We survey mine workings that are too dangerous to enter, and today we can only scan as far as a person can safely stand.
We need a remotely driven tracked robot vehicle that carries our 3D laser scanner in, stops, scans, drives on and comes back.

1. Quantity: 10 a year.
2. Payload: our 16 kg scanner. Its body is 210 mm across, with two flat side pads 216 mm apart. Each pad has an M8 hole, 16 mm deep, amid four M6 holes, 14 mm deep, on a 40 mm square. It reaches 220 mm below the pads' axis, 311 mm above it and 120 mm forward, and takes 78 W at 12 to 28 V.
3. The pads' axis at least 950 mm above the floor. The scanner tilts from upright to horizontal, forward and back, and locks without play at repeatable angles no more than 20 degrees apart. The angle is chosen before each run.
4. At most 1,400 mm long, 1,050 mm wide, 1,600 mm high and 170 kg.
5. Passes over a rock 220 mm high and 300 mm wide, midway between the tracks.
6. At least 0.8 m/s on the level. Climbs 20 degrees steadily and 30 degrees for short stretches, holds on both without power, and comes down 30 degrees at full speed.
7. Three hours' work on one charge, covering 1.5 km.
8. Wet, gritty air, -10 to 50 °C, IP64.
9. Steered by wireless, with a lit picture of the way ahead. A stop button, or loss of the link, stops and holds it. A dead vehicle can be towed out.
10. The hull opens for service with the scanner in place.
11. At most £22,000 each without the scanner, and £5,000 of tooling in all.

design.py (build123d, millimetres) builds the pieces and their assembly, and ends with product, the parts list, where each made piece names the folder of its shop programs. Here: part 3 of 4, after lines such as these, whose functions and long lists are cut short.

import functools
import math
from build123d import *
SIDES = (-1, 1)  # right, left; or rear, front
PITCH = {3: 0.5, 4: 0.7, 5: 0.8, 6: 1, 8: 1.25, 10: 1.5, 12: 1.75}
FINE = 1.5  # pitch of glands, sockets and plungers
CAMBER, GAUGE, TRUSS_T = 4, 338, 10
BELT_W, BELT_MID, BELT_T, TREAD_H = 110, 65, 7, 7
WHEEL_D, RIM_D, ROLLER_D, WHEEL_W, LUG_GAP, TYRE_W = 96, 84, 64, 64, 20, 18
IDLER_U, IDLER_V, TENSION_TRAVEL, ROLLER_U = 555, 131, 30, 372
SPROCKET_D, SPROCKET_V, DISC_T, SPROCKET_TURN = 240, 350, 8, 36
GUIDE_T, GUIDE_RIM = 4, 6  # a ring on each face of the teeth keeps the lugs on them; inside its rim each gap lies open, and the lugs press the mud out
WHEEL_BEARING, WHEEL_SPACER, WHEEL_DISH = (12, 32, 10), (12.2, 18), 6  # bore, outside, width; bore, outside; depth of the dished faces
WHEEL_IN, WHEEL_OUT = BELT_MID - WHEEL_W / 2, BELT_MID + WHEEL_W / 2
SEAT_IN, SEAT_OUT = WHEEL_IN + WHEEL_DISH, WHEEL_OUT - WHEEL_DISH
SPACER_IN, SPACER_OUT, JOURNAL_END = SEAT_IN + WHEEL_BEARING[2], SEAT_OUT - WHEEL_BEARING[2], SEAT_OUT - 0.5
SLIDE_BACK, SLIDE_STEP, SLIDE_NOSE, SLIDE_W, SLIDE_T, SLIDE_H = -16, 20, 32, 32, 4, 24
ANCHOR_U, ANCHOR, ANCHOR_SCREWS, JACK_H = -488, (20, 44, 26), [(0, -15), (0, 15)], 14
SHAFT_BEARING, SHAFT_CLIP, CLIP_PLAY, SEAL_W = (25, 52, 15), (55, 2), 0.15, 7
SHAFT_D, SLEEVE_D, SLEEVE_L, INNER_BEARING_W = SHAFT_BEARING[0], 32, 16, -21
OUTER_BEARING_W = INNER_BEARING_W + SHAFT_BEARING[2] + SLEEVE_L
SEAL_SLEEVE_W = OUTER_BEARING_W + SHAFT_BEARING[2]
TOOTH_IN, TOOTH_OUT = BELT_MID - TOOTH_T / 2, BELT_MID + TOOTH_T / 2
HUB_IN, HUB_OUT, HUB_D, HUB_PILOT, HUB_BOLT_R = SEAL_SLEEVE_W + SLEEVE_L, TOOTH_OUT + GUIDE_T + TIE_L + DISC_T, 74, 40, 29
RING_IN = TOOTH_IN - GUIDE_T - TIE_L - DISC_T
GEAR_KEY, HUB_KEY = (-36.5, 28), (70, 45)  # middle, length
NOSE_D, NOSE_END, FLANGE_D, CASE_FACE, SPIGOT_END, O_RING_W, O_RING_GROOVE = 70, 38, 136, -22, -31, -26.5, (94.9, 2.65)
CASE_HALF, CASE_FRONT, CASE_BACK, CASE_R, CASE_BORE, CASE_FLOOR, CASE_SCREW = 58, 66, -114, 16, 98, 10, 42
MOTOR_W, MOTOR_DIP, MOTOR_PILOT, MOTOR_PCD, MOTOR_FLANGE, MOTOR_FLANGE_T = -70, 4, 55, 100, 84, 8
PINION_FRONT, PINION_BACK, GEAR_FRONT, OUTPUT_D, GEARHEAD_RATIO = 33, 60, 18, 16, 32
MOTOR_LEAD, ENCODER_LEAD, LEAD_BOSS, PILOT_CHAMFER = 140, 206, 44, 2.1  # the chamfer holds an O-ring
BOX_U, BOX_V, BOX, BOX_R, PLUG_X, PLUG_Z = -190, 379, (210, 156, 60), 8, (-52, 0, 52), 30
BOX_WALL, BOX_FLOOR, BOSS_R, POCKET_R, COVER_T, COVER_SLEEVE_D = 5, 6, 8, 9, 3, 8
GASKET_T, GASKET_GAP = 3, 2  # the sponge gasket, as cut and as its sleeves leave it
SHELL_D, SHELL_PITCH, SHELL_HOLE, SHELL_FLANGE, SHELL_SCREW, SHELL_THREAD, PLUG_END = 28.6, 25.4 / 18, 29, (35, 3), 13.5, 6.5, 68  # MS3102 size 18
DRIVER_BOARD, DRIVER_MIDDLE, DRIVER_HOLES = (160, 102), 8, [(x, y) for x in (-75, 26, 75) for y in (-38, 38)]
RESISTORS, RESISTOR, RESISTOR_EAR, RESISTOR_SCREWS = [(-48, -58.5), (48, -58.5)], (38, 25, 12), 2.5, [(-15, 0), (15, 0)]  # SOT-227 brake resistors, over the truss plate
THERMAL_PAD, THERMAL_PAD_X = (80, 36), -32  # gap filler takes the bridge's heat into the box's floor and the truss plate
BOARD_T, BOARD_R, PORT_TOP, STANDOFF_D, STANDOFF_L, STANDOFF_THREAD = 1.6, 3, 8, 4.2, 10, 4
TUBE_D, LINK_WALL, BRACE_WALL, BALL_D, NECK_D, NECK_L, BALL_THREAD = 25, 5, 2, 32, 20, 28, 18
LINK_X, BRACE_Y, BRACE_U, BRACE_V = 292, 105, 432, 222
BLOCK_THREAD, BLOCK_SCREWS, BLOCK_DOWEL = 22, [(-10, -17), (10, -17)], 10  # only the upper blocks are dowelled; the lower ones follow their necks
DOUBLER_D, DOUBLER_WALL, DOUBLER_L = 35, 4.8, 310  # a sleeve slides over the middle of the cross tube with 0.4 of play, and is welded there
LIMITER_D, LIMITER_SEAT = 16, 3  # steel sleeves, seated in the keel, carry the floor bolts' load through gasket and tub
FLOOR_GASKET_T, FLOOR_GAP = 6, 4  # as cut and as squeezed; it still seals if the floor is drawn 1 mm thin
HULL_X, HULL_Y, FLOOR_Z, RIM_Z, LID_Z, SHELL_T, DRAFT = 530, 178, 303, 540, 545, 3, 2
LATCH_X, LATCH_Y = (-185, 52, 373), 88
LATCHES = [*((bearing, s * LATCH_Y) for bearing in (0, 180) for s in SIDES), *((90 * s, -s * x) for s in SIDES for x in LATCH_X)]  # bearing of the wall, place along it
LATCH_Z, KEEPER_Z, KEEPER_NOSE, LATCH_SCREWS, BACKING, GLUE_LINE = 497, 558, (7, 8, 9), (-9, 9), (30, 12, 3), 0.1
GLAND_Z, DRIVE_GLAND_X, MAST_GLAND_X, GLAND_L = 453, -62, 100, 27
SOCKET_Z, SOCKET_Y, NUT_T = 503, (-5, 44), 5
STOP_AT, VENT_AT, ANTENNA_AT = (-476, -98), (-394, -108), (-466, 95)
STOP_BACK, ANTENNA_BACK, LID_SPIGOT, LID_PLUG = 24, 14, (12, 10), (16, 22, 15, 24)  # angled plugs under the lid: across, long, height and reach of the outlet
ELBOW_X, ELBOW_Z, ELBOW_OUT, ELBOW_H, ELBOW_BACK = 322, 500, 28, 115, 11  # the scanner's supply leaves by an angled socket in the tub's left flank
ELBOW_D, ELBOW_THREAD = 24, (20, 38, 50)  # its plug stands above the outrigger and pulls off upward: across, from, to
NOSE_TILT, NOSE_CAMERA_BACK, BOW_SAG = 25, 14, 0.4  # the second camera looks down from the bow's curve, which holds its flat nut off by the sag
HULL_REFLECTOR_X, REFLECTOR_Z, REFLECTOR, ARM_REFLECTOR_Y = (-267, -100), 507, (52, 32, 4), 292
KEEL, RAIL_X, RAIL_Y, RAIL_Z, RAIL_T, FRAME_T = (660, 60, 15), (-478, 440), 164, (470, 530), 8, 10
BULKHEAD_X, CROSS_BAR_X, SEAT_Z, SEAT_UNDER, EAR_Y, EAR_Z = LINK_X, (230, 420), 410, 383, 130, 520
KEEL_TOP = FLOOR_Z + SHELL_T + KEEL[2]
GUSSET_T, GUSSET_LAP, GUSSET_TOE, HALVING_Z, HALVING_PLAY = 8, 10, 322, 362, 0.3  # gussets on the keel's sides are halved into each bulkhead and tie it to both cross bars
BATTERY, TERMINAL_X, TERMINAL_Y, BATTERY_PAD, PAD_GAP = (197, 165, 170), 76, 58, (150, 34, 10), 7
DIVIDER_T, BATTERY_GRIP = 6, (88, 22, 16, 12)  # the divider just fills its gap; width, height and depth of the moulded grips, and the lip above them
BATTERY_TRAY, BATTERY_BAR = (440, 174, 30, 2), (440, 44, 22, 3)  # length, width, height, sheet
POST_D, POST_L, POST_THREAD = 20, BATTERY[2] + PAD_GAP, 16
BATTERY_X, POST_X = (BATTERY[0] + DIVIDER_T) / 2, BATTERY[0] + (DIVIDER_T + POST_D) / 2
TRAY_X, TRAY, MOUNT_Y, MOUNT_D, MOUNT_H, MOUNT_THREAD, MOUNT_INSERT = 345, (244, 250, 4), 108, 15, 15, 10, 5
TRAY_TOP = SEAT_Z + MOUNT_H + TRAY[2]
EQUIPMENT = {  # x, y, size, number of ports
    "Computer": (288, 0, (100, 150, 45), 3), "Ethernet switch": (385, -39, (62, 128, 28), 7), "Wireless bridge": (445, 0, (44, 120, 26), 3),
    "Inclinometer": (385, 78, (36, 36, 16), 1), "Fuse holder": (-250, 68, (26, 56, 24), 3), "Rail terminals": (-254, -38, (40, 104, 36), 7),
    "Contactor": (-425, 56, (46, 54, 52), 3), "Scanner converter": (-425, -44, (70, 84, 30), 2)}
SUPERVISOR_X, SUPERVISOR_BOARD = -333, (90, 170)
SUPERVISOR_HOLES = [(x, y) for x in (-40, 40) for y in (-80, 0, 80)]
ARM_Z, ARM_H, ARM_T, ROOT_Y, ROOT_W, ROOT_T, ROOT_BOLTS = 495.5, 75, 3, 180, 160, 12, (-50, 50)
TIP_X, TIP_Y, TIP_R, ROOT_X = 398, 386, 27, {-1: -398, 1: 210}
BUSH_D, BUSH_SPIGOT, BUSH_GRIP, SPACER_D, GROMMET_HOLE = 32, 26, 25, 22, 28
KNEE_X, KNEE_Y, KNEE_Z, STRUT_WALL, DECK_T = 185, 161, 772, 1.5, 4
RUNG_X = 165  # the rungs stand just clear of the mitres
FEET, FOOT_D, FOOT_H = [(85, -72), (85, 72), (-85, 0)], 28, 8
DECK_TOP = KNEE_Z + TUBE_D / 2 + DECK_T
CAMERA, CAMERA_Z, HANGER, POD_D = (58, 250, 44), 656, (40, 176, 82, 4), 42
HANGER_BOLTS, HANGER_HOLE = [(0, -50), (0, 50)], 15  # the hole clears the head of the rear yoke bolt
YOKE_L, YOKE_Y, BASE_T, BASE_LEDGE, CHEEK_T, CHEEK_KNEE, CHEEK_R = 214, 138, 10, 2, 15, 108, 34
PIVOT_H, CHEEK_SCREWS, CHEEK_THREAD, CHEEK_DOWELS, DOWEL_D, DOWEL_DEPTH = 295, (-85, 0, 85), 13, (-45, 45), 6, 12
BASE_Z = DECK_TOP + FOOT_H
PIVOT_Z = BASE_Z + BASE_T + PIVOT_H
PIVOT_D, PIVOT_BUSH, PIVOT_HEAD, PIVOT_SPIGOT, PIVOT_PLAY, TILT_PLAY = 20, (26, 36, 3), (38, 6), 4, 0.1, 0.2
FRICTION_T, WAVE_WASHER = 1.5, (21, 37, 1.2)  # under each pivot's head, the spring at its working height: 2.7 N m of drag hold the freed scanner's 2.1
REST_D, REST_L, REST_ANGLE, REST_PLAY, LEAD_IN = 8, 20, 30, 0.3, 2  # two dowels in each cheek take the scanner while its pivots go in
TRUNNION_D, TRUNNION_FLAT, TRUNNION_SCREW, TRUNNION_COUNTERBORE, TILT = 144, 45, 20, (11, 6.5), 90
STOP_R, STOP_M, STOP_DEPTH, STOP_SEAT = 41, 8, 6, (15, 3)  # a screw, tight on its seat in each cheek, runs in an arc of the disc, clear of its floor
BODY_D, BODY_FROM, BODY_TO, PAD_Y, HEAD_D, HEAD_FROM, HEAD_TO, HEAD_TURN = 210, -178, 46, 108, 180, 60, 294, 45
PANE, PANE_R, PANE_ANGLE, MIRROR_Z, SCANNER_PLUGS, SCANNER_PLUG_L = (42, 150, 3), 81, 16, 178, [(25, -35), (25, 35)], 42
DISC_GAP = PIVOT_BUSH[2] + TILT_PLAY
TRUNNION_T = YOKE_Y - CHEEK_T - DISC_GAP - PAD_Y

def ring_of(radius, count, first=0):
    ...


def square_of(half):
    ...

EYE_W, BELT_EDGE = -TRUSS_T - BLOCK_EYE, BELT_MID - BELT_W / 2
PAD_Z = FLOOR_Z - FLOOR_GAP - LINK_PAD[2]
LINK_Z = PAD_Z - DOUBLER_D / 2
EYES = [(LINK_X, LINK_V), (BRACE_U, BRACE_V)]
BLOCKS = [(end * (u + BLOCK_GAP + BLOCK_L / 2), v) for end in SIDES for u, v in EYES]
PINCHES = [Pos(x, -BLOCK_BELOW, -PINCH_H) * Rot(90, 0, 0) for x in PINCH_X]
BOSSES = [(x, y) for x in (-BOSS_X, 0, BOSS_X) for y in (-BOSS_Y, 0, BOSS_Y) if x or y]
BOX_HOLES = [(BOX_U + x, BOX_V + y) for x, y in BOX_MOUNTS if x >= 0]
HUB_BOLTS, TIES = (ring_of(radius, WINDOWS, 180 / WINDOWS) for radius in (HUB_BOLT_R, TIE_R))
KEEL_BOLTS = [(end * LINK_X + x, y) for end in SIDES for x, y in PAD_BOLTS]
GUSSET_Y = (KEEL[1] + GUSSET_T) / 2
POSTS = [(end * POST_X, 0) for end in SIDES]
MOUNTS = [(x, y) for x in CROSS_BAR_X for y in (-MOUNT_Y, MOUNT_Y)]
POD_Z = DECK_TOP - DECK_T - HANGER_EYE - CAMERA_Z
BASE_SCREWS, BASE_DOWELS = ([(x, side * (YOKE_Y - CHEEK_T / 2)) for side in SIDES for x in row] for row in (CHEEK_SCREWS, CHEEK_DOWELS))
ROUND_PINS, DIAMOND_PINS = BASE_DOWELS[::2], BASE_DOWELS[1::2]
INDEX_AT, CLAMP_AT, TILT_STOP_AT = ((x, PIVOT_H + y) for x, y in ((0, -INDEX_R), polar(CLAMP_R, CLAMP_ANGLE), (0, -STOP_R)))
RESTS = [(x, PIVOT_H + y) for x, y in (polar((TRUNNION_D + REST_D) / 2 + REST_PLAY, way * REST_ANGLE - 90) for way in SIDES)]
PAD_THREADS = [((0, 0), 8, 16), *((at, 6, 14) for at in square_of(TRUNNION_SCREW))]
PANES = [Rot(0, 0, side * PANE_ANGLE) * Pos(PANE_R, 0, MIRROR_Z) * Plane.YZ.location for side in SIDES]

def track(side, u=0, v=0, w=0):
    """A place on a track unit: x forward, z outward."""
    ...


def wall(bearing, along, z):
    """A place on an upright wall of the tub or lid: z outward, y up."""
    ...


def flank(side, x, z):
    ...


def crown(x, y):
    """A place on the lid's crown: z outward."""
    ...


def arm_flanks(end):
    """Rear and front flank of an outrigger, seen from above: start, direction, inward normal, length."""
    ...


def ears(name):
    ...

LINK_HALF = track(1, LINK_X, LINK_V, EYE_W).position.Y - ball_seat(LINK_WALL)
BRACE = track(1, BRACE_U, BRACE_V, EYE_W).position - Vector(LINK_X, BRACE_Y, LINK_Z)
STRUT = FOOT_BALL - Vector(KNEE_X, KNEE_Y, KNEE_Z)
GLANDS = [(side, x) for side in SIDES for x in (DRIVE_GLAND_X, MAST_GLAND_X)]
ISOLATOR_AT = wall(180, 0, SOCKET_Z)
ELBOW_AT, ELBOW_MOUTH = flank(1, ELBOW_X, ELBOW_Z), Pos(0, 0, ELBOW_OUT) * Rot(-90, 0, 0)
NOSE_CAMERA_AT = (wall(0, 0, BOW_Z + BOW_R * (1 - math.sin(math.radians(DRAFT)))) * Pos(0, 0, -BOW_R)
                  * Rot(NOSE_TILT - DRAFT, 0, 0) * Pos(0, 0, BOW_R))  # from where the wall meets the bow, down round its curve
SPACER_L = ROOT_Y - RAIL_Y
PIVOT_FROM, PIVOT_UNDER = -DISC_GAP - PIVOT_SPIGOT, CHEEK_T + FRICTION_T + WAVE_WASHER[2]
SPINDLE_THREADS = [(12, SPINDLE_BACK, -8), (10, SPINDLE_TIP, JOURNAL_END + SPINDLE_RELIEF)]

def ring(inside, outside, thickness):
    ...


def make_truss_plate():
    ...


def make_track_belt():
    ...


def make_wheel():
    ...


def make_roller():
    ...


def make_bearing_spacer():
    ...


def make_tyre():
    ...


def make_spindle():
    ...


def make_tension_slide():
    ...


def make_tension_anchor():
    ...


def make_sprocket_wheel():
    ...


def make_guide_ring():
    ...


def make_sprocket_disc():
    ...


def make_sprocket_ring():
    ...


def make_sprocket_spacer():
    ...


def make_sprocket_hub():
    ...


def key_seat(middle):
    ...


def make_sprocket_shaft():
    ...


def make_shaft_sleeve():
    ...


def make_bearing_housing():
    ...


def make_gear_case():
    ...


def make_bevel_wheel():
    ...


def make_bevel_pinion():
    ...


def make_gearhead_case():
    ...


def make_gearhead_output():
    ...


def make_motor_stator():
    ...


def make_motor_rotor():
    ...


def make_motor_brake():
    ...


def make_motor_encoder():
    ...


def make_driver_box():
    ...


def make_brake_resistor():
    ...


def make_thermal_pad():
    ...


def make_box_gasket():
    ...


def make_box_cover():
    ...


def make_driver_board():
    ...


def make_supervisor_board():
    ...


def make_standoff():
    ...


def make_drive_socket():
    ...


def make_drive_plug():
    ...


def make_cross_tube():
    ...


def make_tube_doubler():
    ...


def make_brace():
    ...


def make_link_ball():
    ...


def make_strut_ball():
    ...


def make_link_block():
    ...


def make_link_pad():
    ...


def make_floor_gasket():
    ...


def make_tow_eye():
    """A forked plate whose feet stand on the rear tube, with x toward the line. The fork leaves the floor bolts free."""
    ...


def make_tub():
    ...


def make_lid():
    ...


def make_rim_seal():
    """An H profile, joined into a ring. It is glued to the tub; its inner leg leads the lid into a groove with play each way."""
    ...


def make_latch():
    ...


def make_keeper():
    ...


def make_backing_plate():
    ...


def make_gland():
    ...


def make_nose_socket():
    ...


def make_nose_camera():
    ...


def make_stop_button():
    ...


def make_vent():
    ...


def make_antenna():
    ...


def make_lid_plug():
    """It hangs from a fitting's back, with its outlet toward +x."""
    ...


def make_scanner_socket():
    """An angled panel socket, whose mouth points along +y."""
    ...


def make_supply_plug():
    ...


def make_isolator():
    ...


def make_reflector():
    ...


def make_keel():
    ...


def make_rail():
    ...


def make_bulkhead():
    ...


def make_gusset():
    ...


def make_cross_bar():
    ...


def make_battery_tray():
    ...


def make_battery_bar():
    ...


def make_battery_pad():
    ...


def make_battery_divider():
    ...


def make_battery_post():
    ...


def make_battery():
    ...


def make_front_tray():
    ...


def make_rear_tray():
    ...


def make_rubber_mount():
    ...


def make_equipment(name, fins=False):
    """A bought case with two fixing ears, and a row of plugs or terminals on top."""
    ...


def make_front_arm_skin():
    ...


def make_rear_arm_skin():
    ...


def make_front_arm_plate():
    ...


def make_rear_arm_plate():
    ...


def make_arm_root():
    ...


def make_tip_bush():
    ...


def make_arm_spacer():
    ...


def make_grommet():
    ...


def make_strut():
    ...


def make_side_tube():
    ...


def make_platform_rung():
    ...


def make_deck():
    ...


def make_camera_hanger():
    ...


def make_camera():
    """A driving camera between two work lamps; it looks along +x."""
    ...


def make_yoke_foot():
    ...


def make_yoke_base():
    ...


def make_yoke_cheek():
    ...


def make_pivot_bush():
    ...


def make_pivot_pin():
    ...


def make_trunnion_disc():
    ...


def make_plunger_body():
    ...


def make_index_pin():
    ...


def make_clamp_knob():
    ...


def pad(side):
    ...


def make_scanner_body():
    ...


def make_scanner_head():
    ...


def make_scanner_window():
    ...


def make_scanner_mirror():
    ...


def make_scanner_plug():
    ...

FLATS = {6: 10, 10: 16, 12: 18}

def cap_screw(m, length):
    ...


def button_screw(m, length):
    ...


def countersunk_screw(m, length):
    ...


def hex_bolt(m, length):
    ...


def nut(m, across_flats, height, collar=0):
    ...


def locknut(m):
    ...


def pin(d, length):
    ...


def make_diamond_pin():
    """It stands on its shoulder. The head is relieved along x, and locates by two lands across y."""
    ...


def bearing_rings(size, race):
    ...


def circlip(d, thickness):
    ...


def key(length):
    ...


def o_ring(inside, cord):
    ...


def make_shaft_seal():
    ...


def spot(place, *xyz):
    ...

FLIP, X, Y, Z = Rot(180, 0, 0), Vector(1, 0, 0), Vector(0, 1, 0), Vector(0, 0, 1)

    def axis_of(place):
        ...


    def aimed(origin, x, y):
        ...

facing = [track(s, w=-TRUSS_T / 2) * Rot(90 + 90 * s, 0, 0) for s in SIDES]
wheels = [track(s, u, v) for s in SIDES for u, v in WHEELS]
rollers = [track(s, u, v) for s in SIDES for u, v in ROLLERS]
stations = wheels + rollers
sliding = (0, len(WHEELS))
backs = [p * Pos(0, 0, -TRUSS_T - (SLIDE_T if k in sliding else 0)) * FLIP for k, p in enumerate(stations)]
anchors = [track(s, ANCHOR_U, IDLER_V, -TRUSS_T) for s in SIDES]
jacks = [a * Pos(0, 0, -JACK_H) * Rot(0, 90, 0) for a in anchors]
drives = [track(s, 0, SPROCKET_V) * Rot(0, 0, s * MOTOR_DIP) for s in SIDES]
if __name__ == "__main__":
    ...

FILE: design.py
    axles = [track(s, 0, SPROCKET_V) * Rot(0, 0, -s * SPROCKET_TURN) for s in SIDES]
    motors = [d * Pos(CASE_FRONT, 0, MOTOR_W) * Rot(0, 90, 0) * Rot(0, 0, 90 + 90 * s) for d, s in zip(drives, SIDES)]
    boxes = [track(s, BOX_U, BOX_V, -TRUSS_T) * Rot(0, 0, 90 + 90 * s) * Rot(0, 180, 0) for s in SIDES]
    lids = [b * Pos(0, 0, BOX[2] + GASKET_GAP + COVER_T) * Rot(0, 180, 0) for b in boxes]
    sockets = [b * Pos(s * x, BOX[1] / 2, PLUG_Z) * Rot(-90, 0, 0) for b, s in zip(boxes, SIDES) for x in PLUG_X]
    blocks = [track(s, u, v, -TRUSS_T) * Rot(0, 0, 90 + 90 * s) for s in SIDES for u, v in BLOCKS]
    pinches = [block * seat for block in blocks for seat in PINCHES]
    resistors = [b * Pos(x, y, BOX_FLOOR) for b in boxes for x, y in RESISTORS]

    # Link frames, outriggers and platform
    eyes = [Pos(track(s, end * u, v, EYE_W).position) * Rot(0, 90 * end, 0) for s in SIDES for end in SIDES for u, v in EYES]
    corners = [(end, s) for end in SIDES for s in SIDES]
    braces = [Plane((end * LINK_X, s * BRACE_Y, LINK_Z), way := Vector(end * BRACE.X, s * BRACE.Y, BRACE.Z), Y * s - way * (way.Y * s / way.dot(way))).location for end, s in corners]
    arms = [Pos(ROOT_X[end], s * ROOT_Y, ARM_Z) * Rot(90 - 90 * s, 0, 0) for end, s in corners]
    arm_walls = [flank(s, ROOT_X[end] + x, ARM_Z) for end, s in corners for x in ROOT_BOLTS]
    arm_bolts = [a * Pos(x, 0) * Rot(90, 0, 0) for a in arms for x in ROOT_BOLTS]
    tips = [Pos(end * TIP_X, s * TIP_Y, ARM_Z - ARM_H / 2) for end, s in corners]
    slant = {s: Vector(0, s * STRUT.Y, STRUT.Z) for s in SIDES}
    struts = [aimed((end * KNEE_X, s * KNEE_Y, KNEE_Z), X * end * STRUT.X + slant[s], X * -end) for end, s in corners]

    def on_arm(corner, which):
        start, along, inward, _ = arm_flanks(corners[corner][0])[1][which]
        return arms[corner] * Plane(start + along * ((ARM_REFLECTOR_Y - ROOT_Y - start.Y) / along.Y) + Z * corners[corner][1] * 10, along, -inward).location

    on_arms = [(k, which) for k, (end, s) in enumerate(corners) for which in ((0, 1) if end > 0 else (1,))]
    reflectors = [on_arm(*a) for a in on_arms] + [flank(s, x, REFLECTOR_Z) for s in SIDES for x in HULL_REFLECTOR_X]

    # Hull
    latches, keepers = ([wall(*at, z) for at in LATCHES] for z in (LATCH_Z, KEEPER_Z))
    glands = [flank(s, x, GLAND_Z) for s, x in GLANDS]
    nose = [wall(0, y, SOCKET_Z) for y in SOCKET_Y]
    stop, vent, antenna = (crown(*at) for at in (STOP_AT, VENT_AT, ANTENNA_AT))
    lid_plugs = [stop * Pos(0, 0, -STOP_BACK), antenna * Pos(0, 0, -ANTENNA_BACK)]
    behind, under_crown = Pos(0, 0, -SHELL_T) * FLIP, Pos(0, 0, -SHELL_T - 0.25) * FLIP
    small_nuts = [*(p * behind for p in (*glands, *nose, ELBOW_AT)), NOSE_CAMERA_AT * Pos(0, 0, -SHELL_T - BOW_SAG) * FLIP, *(p * under_crown for p in (vent, antenna))]
    large_nuts = [ISOLATOR_AT * behind, stop * under_crown]
    mounts = [Pos(end * x, y, SEAT_Z) for end in SIDES for x, y in MOUNTS]
    gear = {name: Pos(x, y, TRAY_TOP) for name, (x, y, _, _) in EQUIPMENT.items()}
    supervisor = Pos(SUPERVISOR_X, 0, TRAY_TOP - TRAY[2])
    boards = [(boxes[0], DRIVER_HOLES), (boxes[1], DRIVER_HOLES), (supervisor, SUPERVISOR_HOLES)]
    standoffs = [place * Pos(x, y) for place, points in boards for x, y in points]
    BATTERY_Z = KEEL_TOP + BATTERY_TRAY[3]
    BAR_Z = BATTERY_Z + POST_L
    foams = [Pos(end * BATTERY_X, 0, BAR_Z - BATTERY_PAD[2]) for end in SIDES]

    # Yoke, scanner and camera
    scanner = Pos(0, 0, PIVOT_Z)
    head = scanner * Rot(0, 0, HEAD_TURN)
    pads = [scanner * pad(s) for s in SIDES]
    cheeks = [p * Pos(0, -PIVOT_H, YOKE_Y - CHEEK_T - PAD_Y) for p in pads]
    pivots = [c * Pos(0, PIVOT_H) for c in cheeks]
    plungers, clamps = ([c * Pos(*at, CHEEK_T) for c in cheeks] for at in (INDEX_AT, CLAMP_AT))
    hanger = Pos(*FEET[-1], DECK_TOP - DECK_T) * FLIP
    camera = Pos(*FEET[-1], CAMERA_Z)
    camera_screws = [camera * Pos(0, s * (HANGER[1] / 2 - HANGER[3]), POD_Z) * Rot(s * 90, 0, 0) for s in SIDES]

    def copies(piece, places, then=Location()):
        return [piece.moved(place * then) for place in places]

    def each(places, points, z=0):
        return [place * Pos(*point, z) for place in places for point in points]

    def stacked(places, *heights):
        return [place * Pos(0, 0, z) for place in places for z in heights]

    wheel_inner, wheel_outer = bearing_rings(WHEEL_BEARING, 18.4)
    shaft_inner, shaft_outer = bearing_rings(SHAFT_BEARING, 33.6)
    JACK_L, WASHER_T, END_WASHER_T, ARM_WASHER_T, DOWEL_L = 80, 2.5, 5, 4, 18
    JACK_HEAD = -IDLER_U + SLIDE_NOSE + JACK_L - ANCHOR_U
    tie_seats = [*(a * Pos(x, y, TOOTH_IN - GUIDE_T) * FLIP for a in axles for x, y in TIES), *each(axles, TIES, TOOTH_OUT + GUIDE_T)]

    assembly = Compound(children=[
        make_tub(),  # Tub-1
        make_lid(),  # Lid-1
        make_rim_seal(),  # Rim seal-1
        *copies(make_latch(), latches),  # Toggle latch
        *copies(make_keeper(), keepers),  # Latch keeper
        *copies(make_backing_plate(), latches + stacked(keepers, -GLUE_LINE), behind),  # Backing plate
        *copies(button_screw(3, 10), each(latches + keepers, [(x, 0) for x in LATCH_SCREWS], 1.5)),  # Latch screw
        *copies(make_gland(), glands),  # Cable gland
        ELBOW_AT * make_scanner_socket(),  # Scanner socket-1
        ELBOW_AT * ELBOW_MOUTH * make_supply_plug(),  # Supply plug-1
        nose[0] * make_nose_socket(),  # Charge socket-1
        nose[1] * make_nose_socket(),  # Service socket-1
        NOSE_CAMERA_AT * make_nose_camera(),  # Nose camera-1
        ISOLATOR_AT * make_isolator(),  # Isolator switch-1
        stop * make_stop_button(),  # Emergency stop button-1
        vent * make_vent(),  # Breather vent-1
        antenna * make_antenna(),  # Antenna-1
        lid_plugs[0] * make_lid_plug(),  # Stop plug-1
        lid_plugs[1] * make_lid_plug(),  # Antenna plug-1
        *copies(nut(20, 24, NUT_T), small_nuts),  # Gland nut
        *copies(nut(22, 27, NUT_T), large_nuts),  # Switch nut
        *copies(make_reflector(), reflectors),  # Reflector
        Pos(0, 0, FLOOR_Z + SHELL_T) * make_keel(),  # Keel-1
        *copies(make_bulkhead(), [Plane.YZ.offset(end * BULKHEAD_X - FRAME_T / 2).location for end in SIDES]),  # Bulkhead
        *copies(make_gusset(), [Rot(0, 0, 90 - 90 * end) * Plane.XZ.offset(s * GUSSET_Y - GUSSET_T / 2).location for end, s in corners]),  # Gusset
        *copies(make_cross_bar(), [Plane.YZ.offset(end * x - FRAME_T / 2).location for end in SIDES for x in CROSS_BAR_X]),  # Cross bar
        *copies(make_rail(), [Plane.XZ.offset(y).location for y in (RAIL_Y - RAIL_T, -RAIL_Y)]),  # Rail
        Pos(0, 0, KEEL_TOP) * make_battery_tray(),  # Battery tray-1
        *copies(make_battery(), [Pos(end * BATTERY_X, 0, BATTERY_Z) for end in SIDES]),  # Battery
        Pos(0, 0, BAR_Z) * make_battery_bar(),  # Battery bar-1
        *copies(make_battery_pad(), foams),  # Battery pad
        Plane.YZ.offset(-DIVIDER_T / 2).location * Pos(0, BATTERY_Z + BATTERY[2] / 2) * make_battery_divider(),  # Battery divider-1
        *copies(make_battery_post(), [Pos(x, y, BATTERY_Z) for x, y in POSTS]),  # Battery post
        *copies(countersunk_screw(8, 30), [Pos(x, y, KEEL_TOP - KEEL[2]) * FLIP for x, y in POSTS]),  # Post screw
        *copies(cap_screw(8, 16), [Pos(x, y, BAR_Z + BATTERY_BAR[3]) for x, y in POSTS]),  # Bar screw
        *copies(make_rubber_mount(), mounts),  # Rubber mount
        Pos(-TRAY_X, 0, SEAT_Z + MOUNT_H) * make_rear_tray(),  # Rear tray-1
        Pos(TRAY_X, 0, SEAT_Z + MOUNT_H) * make_front_tray(),  # Front tray-1
        *copies(cap_screw(5, 8), stacked(mounts, MOUNT_H + TRAY[2])),  # Tray screw
        gear["Computer"] * make_equipment("Computer", fins=True),  # Computer-1
        gear["Ethernet switch"] * make_equipment("Ethernet switch"),  # Ethernet switch-1
        gear["Wireless bridge"] * make_equipment("Wireless bridge"),  # Wireless bridge-1
        gear["Inclinometer"] * make_equipment("Inclinometer"),  # Inclinometer-1
        gear["Fuse holder"] * make_equipment("Fuse holder"),  # Fuse holder-1
        gear["Rail terminals"] * make_equipment("Rail terminals"),  # Rail terminals-1
        gear["Contactor"] * make_equipment("Contactor"),  # Contactor-1
        gear["Scanner converter"] * make_equipment("Scanner converter", fins=True),  # Scanner converter-1
        *copies(cap_screw(4, 6), [Pos(x, y, TRAY_TOP + 2) for name in EQUIPMENT for x, y in ears(name)]),  # Equipment screw
        supervisor * Pos(0, 0, STANDOFF_L) * make_supervisor_board(),  # Supervisor board-1
        *copies(make_driver_board(), stacked(boxes, STANDOFF_L)),  # Driver board
        *copies(make_thermal_pad(), boxes, Pos(THERMAL_PAD_X, 0, BOX_FLOOR)),  # Thermal pad
        *copies(make_brake_resistor(), resistors),  # Brake resistor
        *copies(cap_screw(4, 8), each(resistors, RESISTOR_SCREWS, RESISTOR_EAR)),  # Resistor screw
        *copies(make_standoff(), standoffs),  # Standoff
        *copies(cap_screw(3, 5), stacked(standoffs, STANDOFF_L + BOARD_T)),  # Board screw
        *copies(make_cross_tube(), [Pos(end * LINK_X, 0, LINK_Z) * Rot(0, 0, 90) for end in SIDES]),  # Cross tube
        *copies(make_tube_doubler(), [Pos(end * LINK_X, 0, LINK_Z) * Rot(0, 0, 90) for end in SIDES]),  # Tube doubler
        *copies(make_brace(), braces),  # Brace
        *copies(make_link_ball(), eyes),  # Link ball
        *copies(make_link_pad(), [Pos(end * LINK_X, 0, PAD_Z) for end in SIDES]),  # Link pad
        Pos(-LINK_X - DOUBLER_D / 2, 0, LINK_Z) * Rot(0, 0, 180) * make_tow_eye(),  # Tow eye-1
        *copies(make_floor_gasket(), [Pos(end * LINK_X, 0, FLOOR_Z - (FLOOR_GAP + FLOOR_GASKET_T) / 2) for end in SIDES]),  # Floor gasket
        *copies(ring(8.4, LIMITER_D - 0.05, FLOOR_GAP + SHELL_T + LIMITER_SEAT), [Pos(x, y, FLOOR_Z - FLOOR_GAP) for x, y in KEEL_BOLTS]),  # Floor sleeve
        *copies(cap_screw(8, 30), [Pos(x, y, PAD_Z) * FLIP for x, y in KEEL_BOLTS]),  # Floor bolt
        *copies(make_link_block(), blocks),  # Link block
        *copies(cap_screw(8, 45), pinches),  # Pinch screw
        *copies(pin(DOWEL_D, DOWEL_L), stacked(blocks[::2], -BLOCK_DOWEL)),  # Block dowel
        *copies(cap_screw(10, 30), each(blocks, BLOCK_SCREWS, TRUSS_T)),  # Block screw
        *copies(make_rear_arm_skin(), arms[:2]),  # Rear arm skin
        *copies(make_front_arm_skin(), arms[2:]),  # Front arm skin
        *copies(make_rear_arm_plate(), stacked(arms[:2], -ARM_H / 2, ARM_H / 2 - ARM_T)),  # Rear arm plate
        *copies(make_front_arm_plate(), stacked(arms[2:], -ARM_H / 2, ARM_H / 2 - ARM_T)),  # Front arm plate
        *copies(make_arm_root(), arms, Rot(-90, 0, 0)),  # Arm root
        *copies(make_tip_bush(), tips),  # Tip bush
        *copies(make_arm_spacer(), arm_bolts),  # Arm spacer
        *copies(make_grommet(), arm_walls),  # Grommet
        *copies(ring(10.5, 25, ARM_WASHER_T), stacked(arm_bolts, SPACER_L + RAIL_T)),  # Arm washer

        *copies(cap_screw(10, 25), stacked(arm_bolts, SPACER_L + RAIL_T + ARM_WASHER_T)),  # Arm bolt
        *copies(make_strut(), struts),  # Strut
        *copies(make_strut_ball(), stacked(tips, ARM_H + NECK_L), FLIP),  # Strut ball
        *copies(make_side_tube(), [aimed((0, s * KNEE_Y, KNEE_Z), X, slant[s]) for s in SIDES]),  # Side tube
        *copies(make_platform_rung(), [aimed((end * RUNG_X, 0, KNEE_Z), Y, Z) for end in SIDES]),  # Platform rung
        Pos(0, 0, DECK_TOP - DECK_T) * make_deck(),  # Deck-1
        *copies(cap_screw(10, 40), stacked(tips, ARM_H - BUSH_GRIP), FLIP),  # Strut bolt
        hanger * make_camera_hanger(),  # Camera hanger-1
        camera * make_camera(),  # Camera-1
        *copies(button_screw(6, 12), camera_screws),  # Camera screw
        *copies(make_yoke_foot(), [Pos(x, y, DECK_TOP) for x, y in FEET]),  # Yoke foot
        *copies(cap_screw(8, 20), [Pos(x, y, DECK_TOP - DECK_T) * FLIP for x, y in FEET]),  # Yoke bolt
        *copies(button_screw(6, 20), each([hanger], HANGER_BOLTS, -DECK_T), FLIP),  # Hanger bolt
        *copies(locknut(6), each([hanger], HANGER_BOLTS, HANGER[3])),  # Hanger nut
        Pos(0, 0, BASE_Z) * make_yoke_base(),  # Yoke base-1
        *copies(make_yoke_cheek(), cheeks),  # Yoke cheek
        *copies(pin(DOWEL_D, DOWEL_L), [Pos(x, y, BASE_Z + 1) for x, y in ROUND_PINS]),  # Cheek dowel
        *copies(make_diamond_pin(), [Pos(x, y, BASE_Z + BASE_T) for x, y in DIAMOND_PINS]),  # Diamond pin
        *copies(pin(REST_D, REST_L), each(cheeks, RESTS, -REST_L / 2)),  # Rest dowel
        *copies(countersunk_screw(6, 20), [Pos(x, y, BASE_Z) * FLIP for x, y in BASE_SCREWS]),  # Cheek screw
        *copies(make_pivot_bush(), pivots),  # Pivot bush
        *copies(ring(PIVOT_D + 0.2, PIVOT_HEAD[0], FRICTION_T), stacked(pivots, CHEEK_T)),  # Friction washer
        *copies(ring(*WAVE_WASHER), stacked(pivots, PIVOT_UNDER - WAVE_WASHER[2])),  # Wave washer
        *copies(make_pivot_pin(), pivots),  # Pivot pin
        *copies(cap_screw(8, 45), stacked(pivots, PIVOT_UNDER - 2)),  # Pivot screw
        *copies(make_trunnion_disc(), pads),  # Trunnion disc
        *copies(cap_screw(6, 16), each(pads, square_of(TRUNNION_SCREW), TRUNNION_T - TRUNNION_COUNTERBORE[1])),  # Trunnion screw
        *copies(button_screw(STOP_M, 20), each(cheeks, [TILT_STOP_AT], CHEEK_T - STOP_SEAT[1])),  # Tilt stop screw
        *copies(make_plunger_body(), plungers),  # Plunger body
        *copies(make_index_pin(), plungers),  # Index pin
        *copies(make_clamp_knob(), clamps),  # Clamp knob
        scanner * make_scanner_body(),  # Scanner body-1
        head * make_scanner_head(),  # Scanner head-1
        *copies(make_scanner_window(), [head * pane for pane in PANES]),  # Scanner window
        head * Pos(0, 0, MIRROR_Z) * Rot(90, 0, 0) * make_scanner_mirror(),  # Scanner mirror-1
        *copies(make_scanner_plug(), each([scanner], SCANNER_PLUGS, BODY_FROM)),  # Scanner plug
        *copies(make_truss_plate(), stacked(facing, -TRUSS_T / 2)),  # Truss plate
        *copies(make_track_belt(), [track(s, w=BELT_MID) * Rot(90 + 90 * s, 0, 0) for s in SIDES]),  # Track belt
        *copies(make_spindle(), stations),  # Spindle
        *copies(ring(13, 24, WASHER_T), backs),  # Spindle washer
        *copies(locknut(12), stacked(backs, WASHER_T)),  # Spindle nut
        *copies(make_wheel(), wheels),  # Wheel
        *copies(make_roller(), rollers),  # Roller
        *copies(make_tyre(), stacked(wheels, WHEEL_IN, WHEEL_OUT - TYRE_W)),  # Tyre
        *copies(wheel_inner, stacked(stations, SEAT_IN, SPACER_OUT)),  # Wheel bearing inner ring
        *copies(wheel_outer, stacked(stations, SEAT_IN, SPACER_OUT)),  # Wheel bearing outer ring
        *copies(make_bearing_spacer(), stations),  # Bearing spacer
        *copies(locknut(10), stacked(stations, SEAT_OUT)),  # Wheel nut
        *copies(make_tension_slide(), stacked([stations[k] for k in sliding], -TRUSS_T), FLIP),  # Tension slide
        *copies(make_tension_anchor(), anchors),  # Tension anchor
        *copies(cap_screw(6, 20), each(anchors, ANCHOR_SCREWS, TRUSS_T)),  # Anchor screw
        *copies(hex_bolt(10, JACK_L), stacked(jacks, JACK_HEAD)),  # Jack screw
        *copies(nut(10, FLATS[10], 8.4), stacked(jacks, ANCHOR[0] / 2)),  # Jack nut
        *copies(make_bearing_housing(), drives),  # Bearing housing
        *copies(o_ring(94.5, 2), stacked(drives, O_RING_W)),  # Case O ring
        *copies(make_gear_case(), drives),  # Gear case
        *copies(cap_screw(8, 35), each(drives, square_of(CASE_SCREW))),  # Case screw
        *copies(shaft_inner, stacked(drives, INNER_BEARING_W, OUTER_BEARING_W)),  # Shaft bearing inner ring
        *copies(shaft_outer, stacked(drives, INNER_BEARING_W, OUTER_BEARING_W)),  # Shaft bearing outer ring
        *copies(circlip(*SHAFT_CLIP), stacked(drives, SEAL_SLEEVE_W + CLIP_PLAY)),  # Shaft circlip
        *copies(make_shaft_seal(), stacked(drives, NOSE_END - SEAL_W)),  # Shaft seal
        *copies(make_sprocket_shaft(), axles),  # Sprocket shaft
        *copies(make_shaft_sleeve(), stacked(axles, OUTER_BEARING_W - SLEEVE_L, SEAL_SLEEVE_W)),  # Shaft sleeve
        *copies(key(GEAR_KEY[1]), axles, key_seat(GEAR_KEY[0]).location),  # Gear key
        *copies(key(HUB_KEY[1]), axles, key_seat(HUB_KEY[0]).location),  # Hub key
        *copies(make_bevel_wheel(), stacked(axles, MOTOR_W)),  # Bevel wheel
        *copies(make_sprocket_hub(), axles),  # Sprocket hub
        *copies(make_sprocket_wheel(), stacked(axles, TOOTH_IN)),  # Sprocket wheel
        *copies(cap_screw(6, 30), each(axles, HUB_BOLTS, TOOTH_OUT)),  # Hub bolt
        *copies(make_guide_ring(), stacked(axles, TOOTH_IN - GUIDE_T, TOOTH_OUT)),  # Guide ring
        *copies(make_sprocket_spacer(), tie_seats),  # Sprocket spacer
        *copies(make_sprocket_disc(), stacked(axles, HUB_OUT - DISC_T)),  # Sprocket disc
        *copies(make_sprocket_ring(), stacked(axles, RING_IN)),  # Sprocket ring
        *copies(cap_screw(6, 100), each(axles, TIES, HUB_OUT)),  # Tie bolt
        *copies(locknut(6), each(axles, TIES, RING_IN), FLIP),  # Tie nut
        *copies(ring(10.5, 35, END_WASHER_T), stacked(axles, HUB_OUT)),  # Shaft washer
        *copies(hex_bolt(10, 20), stacked(axles, HUB_OUT + END_WASHER_T)),  # Shaft bolt
        *copies(o_ring(54.5, 1.5), stacked(motors, -0.3 * PILOT_CHAMFER)),  # Pilot O ring
        *copies(make_gearhead_case(), motors),  # Gearhead case
        *copies(make_gearhead_output(), motors),  # Gearhead output
        *copies(make_motor_stator(), motors),  # Motor stator
        *copies(make_motor_rotor(), motors),  # Motor rotor
        *copies(make_motor_brake(), motors),  # Motor brake
        *copies(make_motor_encoder(), motors),  # Motor encoder
        *copies(cap_screw(5, 16), each(motors, ring_of(MOTOR_PCD / 2, 4, 45), MOTOR_FLANGE_T)),  # Motor screw
        *copies(make_bevel_pinion(), stacked(motors, -CASE_FRONT)),  # Bevel pinion
        *copies(ring(6.4, 18, 1.6), stacked(motors, PINION_FRONT - CASE_FRONT), FLIP),  # Pinion washer
        *copies(cap_screw(6, 12), stacked(motors, PINION_FRONT - CASE_FRONT - 1.6), FLIP),  # Pinion screw
        *copies(make_driver_box(), boxes),  # Driver box
        *copies(make_box_gasket(), stacked(boxes, BOX[2] + (GASKET_GAP - GASKET_T) / 2)),  # Box gasket
        *copies(ring(4.3, COVER_SLEEVE_D, GASKET_GAP), each(boxes, BOSSES, BOX[2])),  # Cover sleeve
        *copies(make_box_cover(), lids),  # Box cover
        *copies(button_screw(4, 12), each(boxes, BOSSES, BOX[2] + GASKET_GAP + COVER_T)),  # Cover screw
        *copies(cap_screw(6, 20), [track(s, u, v) for s in SIDES for u, v in BOX_HOLES]),  # Box screw
        *copies(make_drive_socket(), sockets),  # Drive socket
        *copies(cap_screw(3, 8), each(sockets, square_of(SHELL_SCREW), SHELL_FLANGE[1])),  # Socket screw
        *copies(make_drive_plug(), sockets),  # Drive plug
    ])

    def made(material, finish):
        return {"material": material, "finish": finish}

    def bought(name, material, finish, grams, **more):
        return {"bought": name, "material": material, "finish": finish, "grams": grams, **more}

    def thread(male, d, start, end, pitch=FINE):
        return {"male": male, "d": d, "pitch": pitch, "from": list(start) if isinstance(start, Vector) else [0, 0, start], "to": list(end) if isinstance(end, Vector) else [0, 0, end]}

    def stainless(name):
        return {"bought": name, "material": "stainless steel 304", "finish": "stainless steel"}

    ALLOY, SHEET, STEEL, BAR = "aluminium 6061-T6", "aluminium 5052-H32", "stainless steel 304", "stainless steel 303"
    TOUGH, WELDABLE = "alloy steel 42CrMo4", "structural steel S355"  # the first as quenched and tempered bar
    GREY, WHITE, BRIGHT, BLACK = "#a9b4c2 paint", "#ececec paint", "stainless steel", "black plastic"
    # At the sprocket: 0.9 N m x 32 x 2 x 0.87 = 50 N m, 4800 rpm / 64 = 450 degrees a second, and 83 N m of brake
    GEARMOTOR = "planetary gearbox 32:1 with brushless motor 24 V 450 W 4800 rpm 0.9 N m, winding thermistor, spring brake 1.3 N m with latching hand release and release switch, and Hall encoder, IP65"
    SCANNER = "3D laser scanner 12-28 V 78 W IP64, with its head and mirror motors, encoders and slip ring"
    PLUNGER = "spring index plunger M12x1.5 with rest position, 6 mm ground pin with a 1:5 cone, 9 mm stroke, stainless"
    MADE = {
        "Tub": made("ASA", "#a9b4c2 plastic"), "Lid": made("ASA", "#a9b4c2 plastic"), "Backing plate": made(STEEL, BRIGHT),
        **{name: made(ALLOY, "aluminium") for name in ("Keel", "Bulkhead", "Gusset", "Cross bar", "Rail", "Link block", "Guide ring", "Tension slide", "Tension anchor",
                                                       "Bearing housing", "Trunnion disc", "Truss plate", "Wheel", "Roller", "Battery post",
                                                       "Sprocket wheel", "Sprocket disc", "Sprocket ring", "Sprocket spacer")},
        **{name: made(SHEET, "aluminium") for name in ("Battery bar", "Rear tray", "Front tray")}, "Battery tray": made(SHEET, "black paint"),
        **{name: made(SHEET, GREY) for name in ("Rear arm skin", "Front arm skin", "Rear arm plate", "Front arm plate", "Box cover")},
        **{name: made(ALLOY, GREY) for name in ("Arm root", "Arm spacer", "Tip bush", "Driver box")},
        **{name: made(STEEL, BRIGHT) for name in ("Strut ball", "Strut", "Side tube", "Platform rung", "Deck")},
        **{name: made(WELDABLE, "#cfd2d6 paint") for name in ("Cross tube", "Tube doubler", "Brace", "Link ball", "Link pad", "Tow eye")},
        **{name: made(BAR, BRIGHT) for name in ("Shaft sleeve", "Bearing spacer", "Pivot pin")}, "Sprocket shaft": made(TOUGH, "zinc steel"),
        "Spindle": {**made(TOUGH, "zinc steel"), "threads": [thread(True, m, start, end, PITCH[m]) for m, start, end in SPINDLE_THREADS]},
        "Gear case": made(ALLOY, "black anodised aluminium"), "Yoke foot": made(ALLOY, "black anodised aluminium"), "Camera hanger": made(SHEET, "black paint"),
        "Yoke base": made(ALLOY, WHITE), "Yoke cheek": made(ALLOY, WHITE), "Pivot bush": made("phosphor bronze", "bronze"),
        "Sprocket hub": made("aluminium 7075-T6", "aluminium"), "Tyre": made("rubber NR", "black rubber"),
        **{name: made("foam", "black rubber") for name in ("Battery pad", "Battery divider", "Box gasket", "Floor gasket")},  # closed-cell EPDM sponge, like the rim seal
        "Driver board": made("FR4", "green plastic"), "Supervisor board": made("FR4", "green plastic"),
    }
    BOUGHT = {
        "Rim seal": bought("EPDM sponge edge seal, H profile for walls of 2 to 5 mm, joined to a ring", "foam", "black rubber", 190),
        "Toggle latch": bought("toggle latch 78 mm, stainless", STEEL, BRIGHT, 35), "Latch keeper": bought("keeper for toggle latch, stainless", STEEL, BRIGHT, 7),
        # Glands, sockets, switches, vent and antenna are sold with a flat gasket under the flange, which is drawn as part of them
        "Cable gland": bought("cable gland M20x1.5 IP68, for 6 to 12 mm", "PA6", BLACK, 12, threads=[thread(True, 20, 0, -10)]),
        "Charge socket": bought("panel socket 2-pole 24 V 20 A IP67 with cap", "PA6", BLACK, 35, threads=[thread(True, 20, 0, -11)]),
        "Service socket": bought("panel socket Ethernet IP67 with cap", "PA6", BLACK, 35, threads=[thread(True, 20, 0, -11)]),
        "Nose camera": bought("panel camera M20x1.5 with LED ring, field 70 degrees high, PoE 48 V 8 W IP67, with sponge gasket", ALLOY, "#1c2430 paint", 120,
                              threads=[thread(True, 20, 0, -11)]),
        "Scanner socket": bought("angled panel socket 2-pole 24 V 10 A IP67", "PA6", BLACK, 35,
                                 threads=[thread(True, 20, 0, -ELBOW_BACK), thread(True, ELBOW_THREAD[0], *(spot(ELBOW_MOUTH, 0, 0, z) for z in ELBOW_THREAD[1:]), 1)]),
        "Supply plug": bought("keyed straight plug 2-pole 24 V 10 A IP67, with coupling ring and boot", "PA6", BLACK, 30, threads=[thread(False, *ELBOW_THREAD, 1)]),
        "Isolator switch": bought("battery isolator switch 24 V 100 A IP67", "PA6", BLACK, 90, threads=[thread(True, 22, 0, -11)]),
        "Emergency stop button": bought("emergency stop button 22 mm, latching, 24 V 3 A IP66, with M12 connector", "PA6", "#d8261e plastic", 50,
                                        threads=[thread(True, 22, 0, -11), thread(True, LID_SPIGOT[0], -STOP_BACK, -STOP_BACK - LID_SPIGOT[1], 1)]),
        "Breather vent": bought("membrane breather vent M20x1.5 IP67", "PA6", BLACK, 20, threads=[thread(True, 20, 0, -11)]),
        "Antenna": bought("bulkhead antenna 2.4 GHz 3 dBi, with coaxial connector", "ASA", BLACK, 45,
                          threads=[thread(True, 20, 0, -11), thread(True, LID_SPIGOT[0], -ANTENNA_BACK, -ANTENNA_BACK - LID_SPIGOT[1], 1)]),
        **{name: bought(kind, "brass C360", BLACK, 20, threads=[thread(False, LID_SPIGOT[0], -0.5, -LID_SPIGOT[1], 1)])
           for name, kind in (("Stop plug", "keyed right-angle plug M12, 2-pole 24 V 4 A"), ("Antenna plug", "right-angle coaxial plug 50 ohm"))},
        "Gland nut": bought("lock nut M20x1.5 for glands", "PA6", BLACK, 2, threads=[thread(False, 20, 0, NUT_T)]),
        "Switch nut": bought("lock nut M22x1.5 for panel switches", "PA6", BLACK, 2, threads=[thread(False, 22, 0, NUT_T)]),
        "Grommet": bought("grommet 21 x 28 for walls of 2 to 5 mm, EPDM", "rubber EPDM", "black rubber", 3),
        "Reflector": bought("self-adhesive amber reflector 52 x 32", "acrylic", "#ff9a10 plastic", 8),
        "Battery": bought("lithium iron phosphate battery 12.8 V 50 Ah, sealed, with protection board 100 A and thermistor", "ABS", "#2b2b2e plastic", 6500),
        "Rubber mount": bought("rubber mount 15 x 15, M5 stud and M5 insert", "rubber NR", "black rubber", 8,
                               threads=[thread(True, 5, 0, -8, PITCH[5]), thread(False, 5, MOUNT_H, MOUNT_H - MOUNT_INSERT, PITCH[5])]),
        "Computer": bought("fanless computer with CAN, 9-36 V 15 W", ALLOY, "#303236 paint", 800),
        "Ethernet switch": bought("6-port Ethernet switch 12-36 V 6 W, with PoE booster", SHEET, "#2f5fa8 paint", 300),
        "Wireless bridge": bought("wireless bridge 2.4 GHz 12-36 V 6 W", "ABS", "white plastic", 150),
        "Inclinometer": bought("two-axis inclinometer 5 V 0.2 W", ALLOY, "#d9822b paint", 50),
        "Fuse holder": bought("fuse holder, 32 V, with 100 A main fuse and 25 A charge fuse", "PBT-GF30 V0", BLACK, 50),
        "Rail terminals": bought("fused rail terminal block, 7 ways 35 mm2 125 A and 10 signal ways, with a 30 A fuse for each drive, a 10 A control fuse and a 2 A precharge fuse",
                                 "PA6 V0", "#2a8f88 plastic", 350),
        "Contactor": bought("DC contactor 100 A, coil 24 V 6 W", "PBT-GF30 V0", BLACK, 300),
        "Scanner converter": bought("filtered DC converter 18-36 V to 24 V 100 W", ALLOY, "aluminium", 300),
        "Floor sleeve": bought("spacer sleeve 8.4 x 16 x 10, stainless", STEEL, BRIGHT, 12), "Cover sleeve": bought("spacer sleeve 4.3 x 8 x 2, stainless", STEEL, BRIGHT, 0.6),
        "Standoff": bought("blind self-clinching standoff M3x10, stainless", BAR, BRIGHT, 0.9, threads=[thread(False, 3, STANDOFF_L, STANDOFF_L - STANDOFF_THREAD, PITCH[3])]),
        "Thermal pad": bought("two-part thermal gap filler 3.5 W/mK, dispensed and cured in place", "silicone", "#e6a0b4 rubber", 35),
        "Brake resistor": bought("thick-film power resistor SOT-227, 4.7 ohm 200 W, insulated base, with heat paste", "PBT-GF30 V0", BLACK, 30),
        "Diamond pin": bought("ground diamond locating pin, head 6 g6 x 11, shank 5 p6 x 9, stainless", BAR, BRIGHT, 3),
        "Friction washer": bought("friction washer 20.2 x 38 x 1.5, phenolic lining", "bakelite", "#4a3a2c plastic", 2),
        "Wave washer": bought("wave spring 21 x 37 x 0.6, stainless, free height 2, 380 N at 1.2", STEEL, BRIGHT, 4),
        "Arm washer": bought("heavy washer DIN 7349, 10.5 x 25 x 4, stainless", STEEL, BRIGHT, 13),
        "Camera": bought("driving camera with two LED lamps, PoE 48 V 12 W IP66", ALLOY, "#1c2430 paint", 900,
                         threads=[thread(False, 6, Vector(0, s * HANGER[1] / 2, POD_Z), Vector(0, s * (HANGER[1] / 2 + 14), POD_Z), PITCH[6]) for s in SIDES]),
        "Plunger body": bought(PLUNGER, BAR, BRIGHT, 24, threads=[thread(True, 12, 0, -CHEEK_T)]), "Index pin": bought(PLUNGER, BAR, BLACK, 20),
        "Clamp knob": bought("star knob screw M8x40 with brass tip", STEEL, BLACK, 22, threads=[thread(True, 8, 20, -CHEEK_T - DISC_GAP, PITCH[8])]),
        "Scanner body": bought(SCANNER, ALLOY, WHITE, 10500, threads=[thread(False, m, spot(pad(s), *at, 0), spot(pad(s), *at, -depth), PITCH[m]) for s in SIDES for at, m, depth in PAD_THREADS]),
        "Scanner head": bought(SCANNER, ALLOY, WHITE, 4600), "Scanner mirror": bought(SCANNER, ALLOY, "chrome", 800),
        "Scanner window": bought(SCANNER, "glass", "#14102a plastic", 50),
        "Scanner plug": bought("keyed push-pull plug IP68", "brass C360", BLACK, 40),
        "Track belt": bought("corded rubber track belt 110 x 38.8 x 70 lugs", "rubber NR", "#3c3a36 rubber", 3900),
        **{f"Wheel bearing {ring_} ring": {"bought": "BEARING 6201", "material": "stainless steel 420", "finish": BRIGHT}
           for ring_ in ("inner", "outer")},
        "Shaft bearing inner ring": {"bought": "BEARING 6205"}, "Shaft bearing outer ring": {"bought": "BEARING 6205"},
        "Shaft circlip": bought("circlip DIN 472 52x2", "spring steel", "blackened steel", 8, flexible=True),
        "Case O ring": {"bought": "ORING 94.5x2", "material": "rubber NBR"}, "Pilot O ring": {"bought": "ORING 54.5x1.5", "material": "rubber NBR"},
        "Spindle washer": {"bought": "ISO7089 M12", "finish": "zinc steel"}, "Spindle nut": {"bought": "ISO7040 M12", "finish": "zinc steel"},
        "Shaft seal": bought("double-lip shaft seal 32x52x7 NBR", "rubber NBR", "black rubber", 14),
        "Gear key": bought("parallel key DIN 6885 A 8x7x28", "steel C45", "steel", 12), "Hub key": bought("parallel key DIN 6885 A 8x7x45, stainless", STEEL, BRIGHT, 19),
        "Bevel wheel": bought("bevel gear module 2.5, 36 teeth, case-hardened, bore 25", "case-hardening steel 16MnCr5", "steel", 640),
        "Bevel pinion": bought("bevel gear module 2.5, 18 teeth, case-hardened, bore 16", "case-hardening steel 16MnCr5", "steel", 170),
        "Shaft washer": bought("shaft end washer 10.5 x 35 x 5, stainless", STEEL, BRIGHT, 34), "Pinion washer": bought("large washer ISO 7093 M6", "mild steel S235", "zinc steel", 3),
        "Gearhead case": bought(GEARMOTOR, "alloy steel 42CrMo4", "black paint", 1500),
        "Gearhead output": bought(GEARMOTOR, "alloy steel 42CrMo4", "steel", 470, threads=[thread(False, 6, PINION_FRONT - CASE_FRONT + 0.5, PINION_FRONT - CASE_FRONT + 14.5, PITCH[6])]),
        "Motor stator": bought(GEARMOTOR, "mild steel S235", "zinc steel", 1850), "Motor rotor": bought(GEARMOTOR, "electrical steel M400-50A", "steel", 650),
        "Motor brake": bought(GEARMOTOR, "mild steel S235", "black paint", 550), "Motor encoder": bought(GEARMOTOR, ALLOY, "black paint", 90),
        # One round lead a plug, in a sealing bush of its size. Inserts 18-9 for the hull's lead (2 supply and 5 bus cores), 18-1 for the encoder's (8 cores) and
        # 18-11 for the motor's (3 phases, 2 brake cores); large contacts bear 23 A, and 46 A for seconds; listed as one kind
        "Drive socket": bought("keyed socket MIL-DTL-5015 MS3102 size 18, 46 A, with flange gasket", ALLOY, "#6f6a48 paint", 35, threads=[thread(True, SHELL_D, 6, 20, SHELL_PITCH)]),
        "Drive plug": bought("keyed sealed plug MIL-DTL-5015 MS3106F size 18, 46 A IP67, with grommet, cable bush, clamp and shrink boot", ALLOY, "#6f6a48 paint", 70, threads=[thread(False, SHELL_D, 8, 20, SHELL_PITCH)]),
        # Screws go in with medium thread lock, which also seals the floor bolts and the resistors' screws. It would crack the shells, so the latch screws take PU sealant
        **{name: stainless(size) for name, size in {
            "Latch screw": "ISO7380 M3x10", "Post screw": "ISO10642 M8x30", "Bar screw": "ISO4762 M8x16", "Tilt stop screw": "ISO7380 M8x20", "Tray screw": "ISO4762 M5x8", "Equipment screw": "ISO4762 M4x6",
            "Socket screw": "ISO4762 M3x8", "Board screw": "ISO4762 M3x5", "Floor bolt": "ISO4762 M8x30", "Pinch screw": "ISO4762 M8x45", "Block screw": "ISO4762 M10x30", "Block dowel": "ISO2338 6x18",
            "Arm bolt": "ISO4762 M10x25", "Strut bolt": "ISO4762 M10x40", "Camera screw": "ISO7380 M6x12", "Yoke bolt": "ISO4762 M8x20", "Cheek dowel": "ISO2338 6x18",
            "Cheek screw": "ISO10642 M6x20", "Rest dowel": "ISO2338 8x20", "Pivot screw": "ISO4762 M8x45", "Trunnion screw": "ISO4762 M6x16", "Hanger bolt": "ISO7380 M6x20", "Hanger nut": "ISO7040 M6",
            "Wheel nut": "ISO7040 M10", "Anchor screw": "ISO4762 M6x20", "Jack screw": "ISO4017 M10x80", "Jack nut": "ISO4032 M10", "Case screw": "ISO4762 M8x35",
            "Hub bolt": "ISO4762 M6x30", "Tie bolt": "ISO4762 M6x100", "Tie nut": "ISO7040 M6", "Shaft bolt": "ISO4017 M10x20", "Motor screw": "ISO4762 M5x16", "Pinion screw": "ISO4762 M6x12",
            "Cover screw": "ISO7380 M4x12", "Box screw": "ISO4762 M6x20", "Resistor screw": "ISO4762 M4x8"}.items()},
    }

    def one(name, k=0):
        return f"{name}-{k + 1}"

    def some(name, k, count):
        """The k-th set of so many copies."""
        return [one(name, k * count + j) for j in range(count)]

    def put(what, way=None, travel=60):
        step = {"put": [what] if isinstance(what, str) else list(what)}
        return step if way is None else {**step, "from": list(way), "travel": travel}

    def put_each(name, places, travel=40, way=1, first=0):
        """Copies that each come along their own axis; those that come the same way share a step."""
        steps = {}
        for k, place in enumerate(places, first):
            steps.setdefault(tuple(round(v * way, 5) for v in axis_of(place)), []).append(one(name, k))
        return [put(names, direction, travel) for direction, names in steps.items()]

    def put_latches(name, places):
        """The rear pair on the flanks is brought in above the driver boxes and lowered beside the wall."""
        low = {one(name, k) for k, place in enumerate(places) if abs(place.position.X - LATCH_X[0]) < 1}
        steps = []
        for step in put_each(name, places, 15):
            way, lowered = Vector(*step["from"]), [copy for copy in step["put"] if copy in low]
            steps += [put([copy for copy in step["put"] if copy not in low], way, 15)]
            steps += [{"put": lowered, "path": [list(way * 15), list(Z * 90), list(way * 320)]}] if lowered else []
        return steps

    def group(name, steps, way=None, travel=60):
        return [{"group": name, "steps": steps}, put("@" + name, way, travel)]

    def hinge(name, on, place, axis, **more):
        return {"name": name, "type": "hinge", "on": on, "moves": name, "at": list(place.position), "axis": list(axis), **more}

    bodies, joints, couples, joins, cables, order = {"frame": ["Tub-1"]}, [], [], [], [], []
    N = len(LATCHES)

    # Tub, cradle and link frames
    cradle = [put("Keel-1"), put(some("Gusset", 0, 4), Z, 30), put(some("Bulkhead", 0, 2), Z, 220), put("Rail-1", -Y), put("Rail-2", Y), put(some("Cross bar", 0, 4), Z, 160),
              put("Battery tray-1", Z, 240), put(some("Battery post", 0, 2), Z, 220), put(some("Post screw", 0, 2), -Z, 40), put(some("Floor sleeve", 0, 8), -Z, 20)]
    joins += [[sleeve, "Keel-1", "glue"] for sleeve in some("Floor sleeve", 0, 8)]  # with retaining compound, so that they lead the cradle into the floor's holes
    joins += [["Keel-1", b, "weld"] for b in some("Bulkhead", 0, 2)]  # TIG, like all the welds
    joins += [[gusset, other, "weld"] for k in range(2) for gusset in some("Gusset", k, 2) for other in ("Keel-1", one("Bulkhead", k), *some("Cross bar", k, 2))]
    joins += [[r, b, "weld"] for r in some("Rail", 0, 2) for b in some("Bulkhead", 0, 2) + some("Cross bar", 0, 4)]
    joins += [[one("Backing plate", k), "Tub-1" if k < N else "Lid-1", "glue"] for k in range(2 * N)]
    for name, skin in (("Toggle latch", "Tub-1"), ("Latch keeper", "Lid-1")):  # bedded in PU sealant, which shuts their screw holes
        joins += [[fitting, skin, "glue"] for fitting in some(name, 0, N)]
    joins += [["Rim seal-1", "Tub-1", "glue"]]
    order += [put("Tub-1"), *put_each("Grommet", arm_walls, 15), *put_each("Backing plate", latches, way=-1), *put_each("Cable gland", glands), *put_each("Charge socket", nose[:1]), *put_each("Service socket", nose[1:]),
              *put_each("Nose camera", [NOSE_CAMERA_AT]), *put_each("Scanner socket", [ELBOW_AT], 30), *put_each("Gland nut", small_nuts[:-2], 30), *group("cradle", cradle, Z, 260), *put_each("Isolator switch", [ISOLATOR_AT], 50), *put_each("Switch nut", large_nuts[:1], 40),
              put(some("Floor gasket", 0, 2), -Z, 20)]
    for k, end in enumerate(SIDES):
        doubler = one("Tube doubler", k)
        frame = [put(one("Cross tube", k)), put(doubler, Y, 2 * LINK_HALF), put(one("Link pad", k), Z)]
        joins += [[doubler, one("Cross tube", k), "weld"], [one("Link pad", k), doubler, "weld"]]
        if end < 0:
            frame += [put("Tow eye-1", -X)]
            joins += [["Tow eye-1", doubler, "weld"]]
        for j, s in enumerate(SIDES):
            brace, way = one("Brace", 2 * k + j), Plane(braces[2 * k + j]).x_dir
            upper, lower = some("Link ball", 2 * j + k, 2)
            frame += [put(upper, Y * s), put(brace, way), put(lower, way)]
            joins += [[upper, one("Cross tube", k), "weld"], [brace, doubler, "weld"], [lower, brace, "weld"]]
        order += group(("rear", "front")[k] + " link frame", frame, -Z, 100)
    order += [put(some("Floor bolt", 0, 8), -Z, 40)]
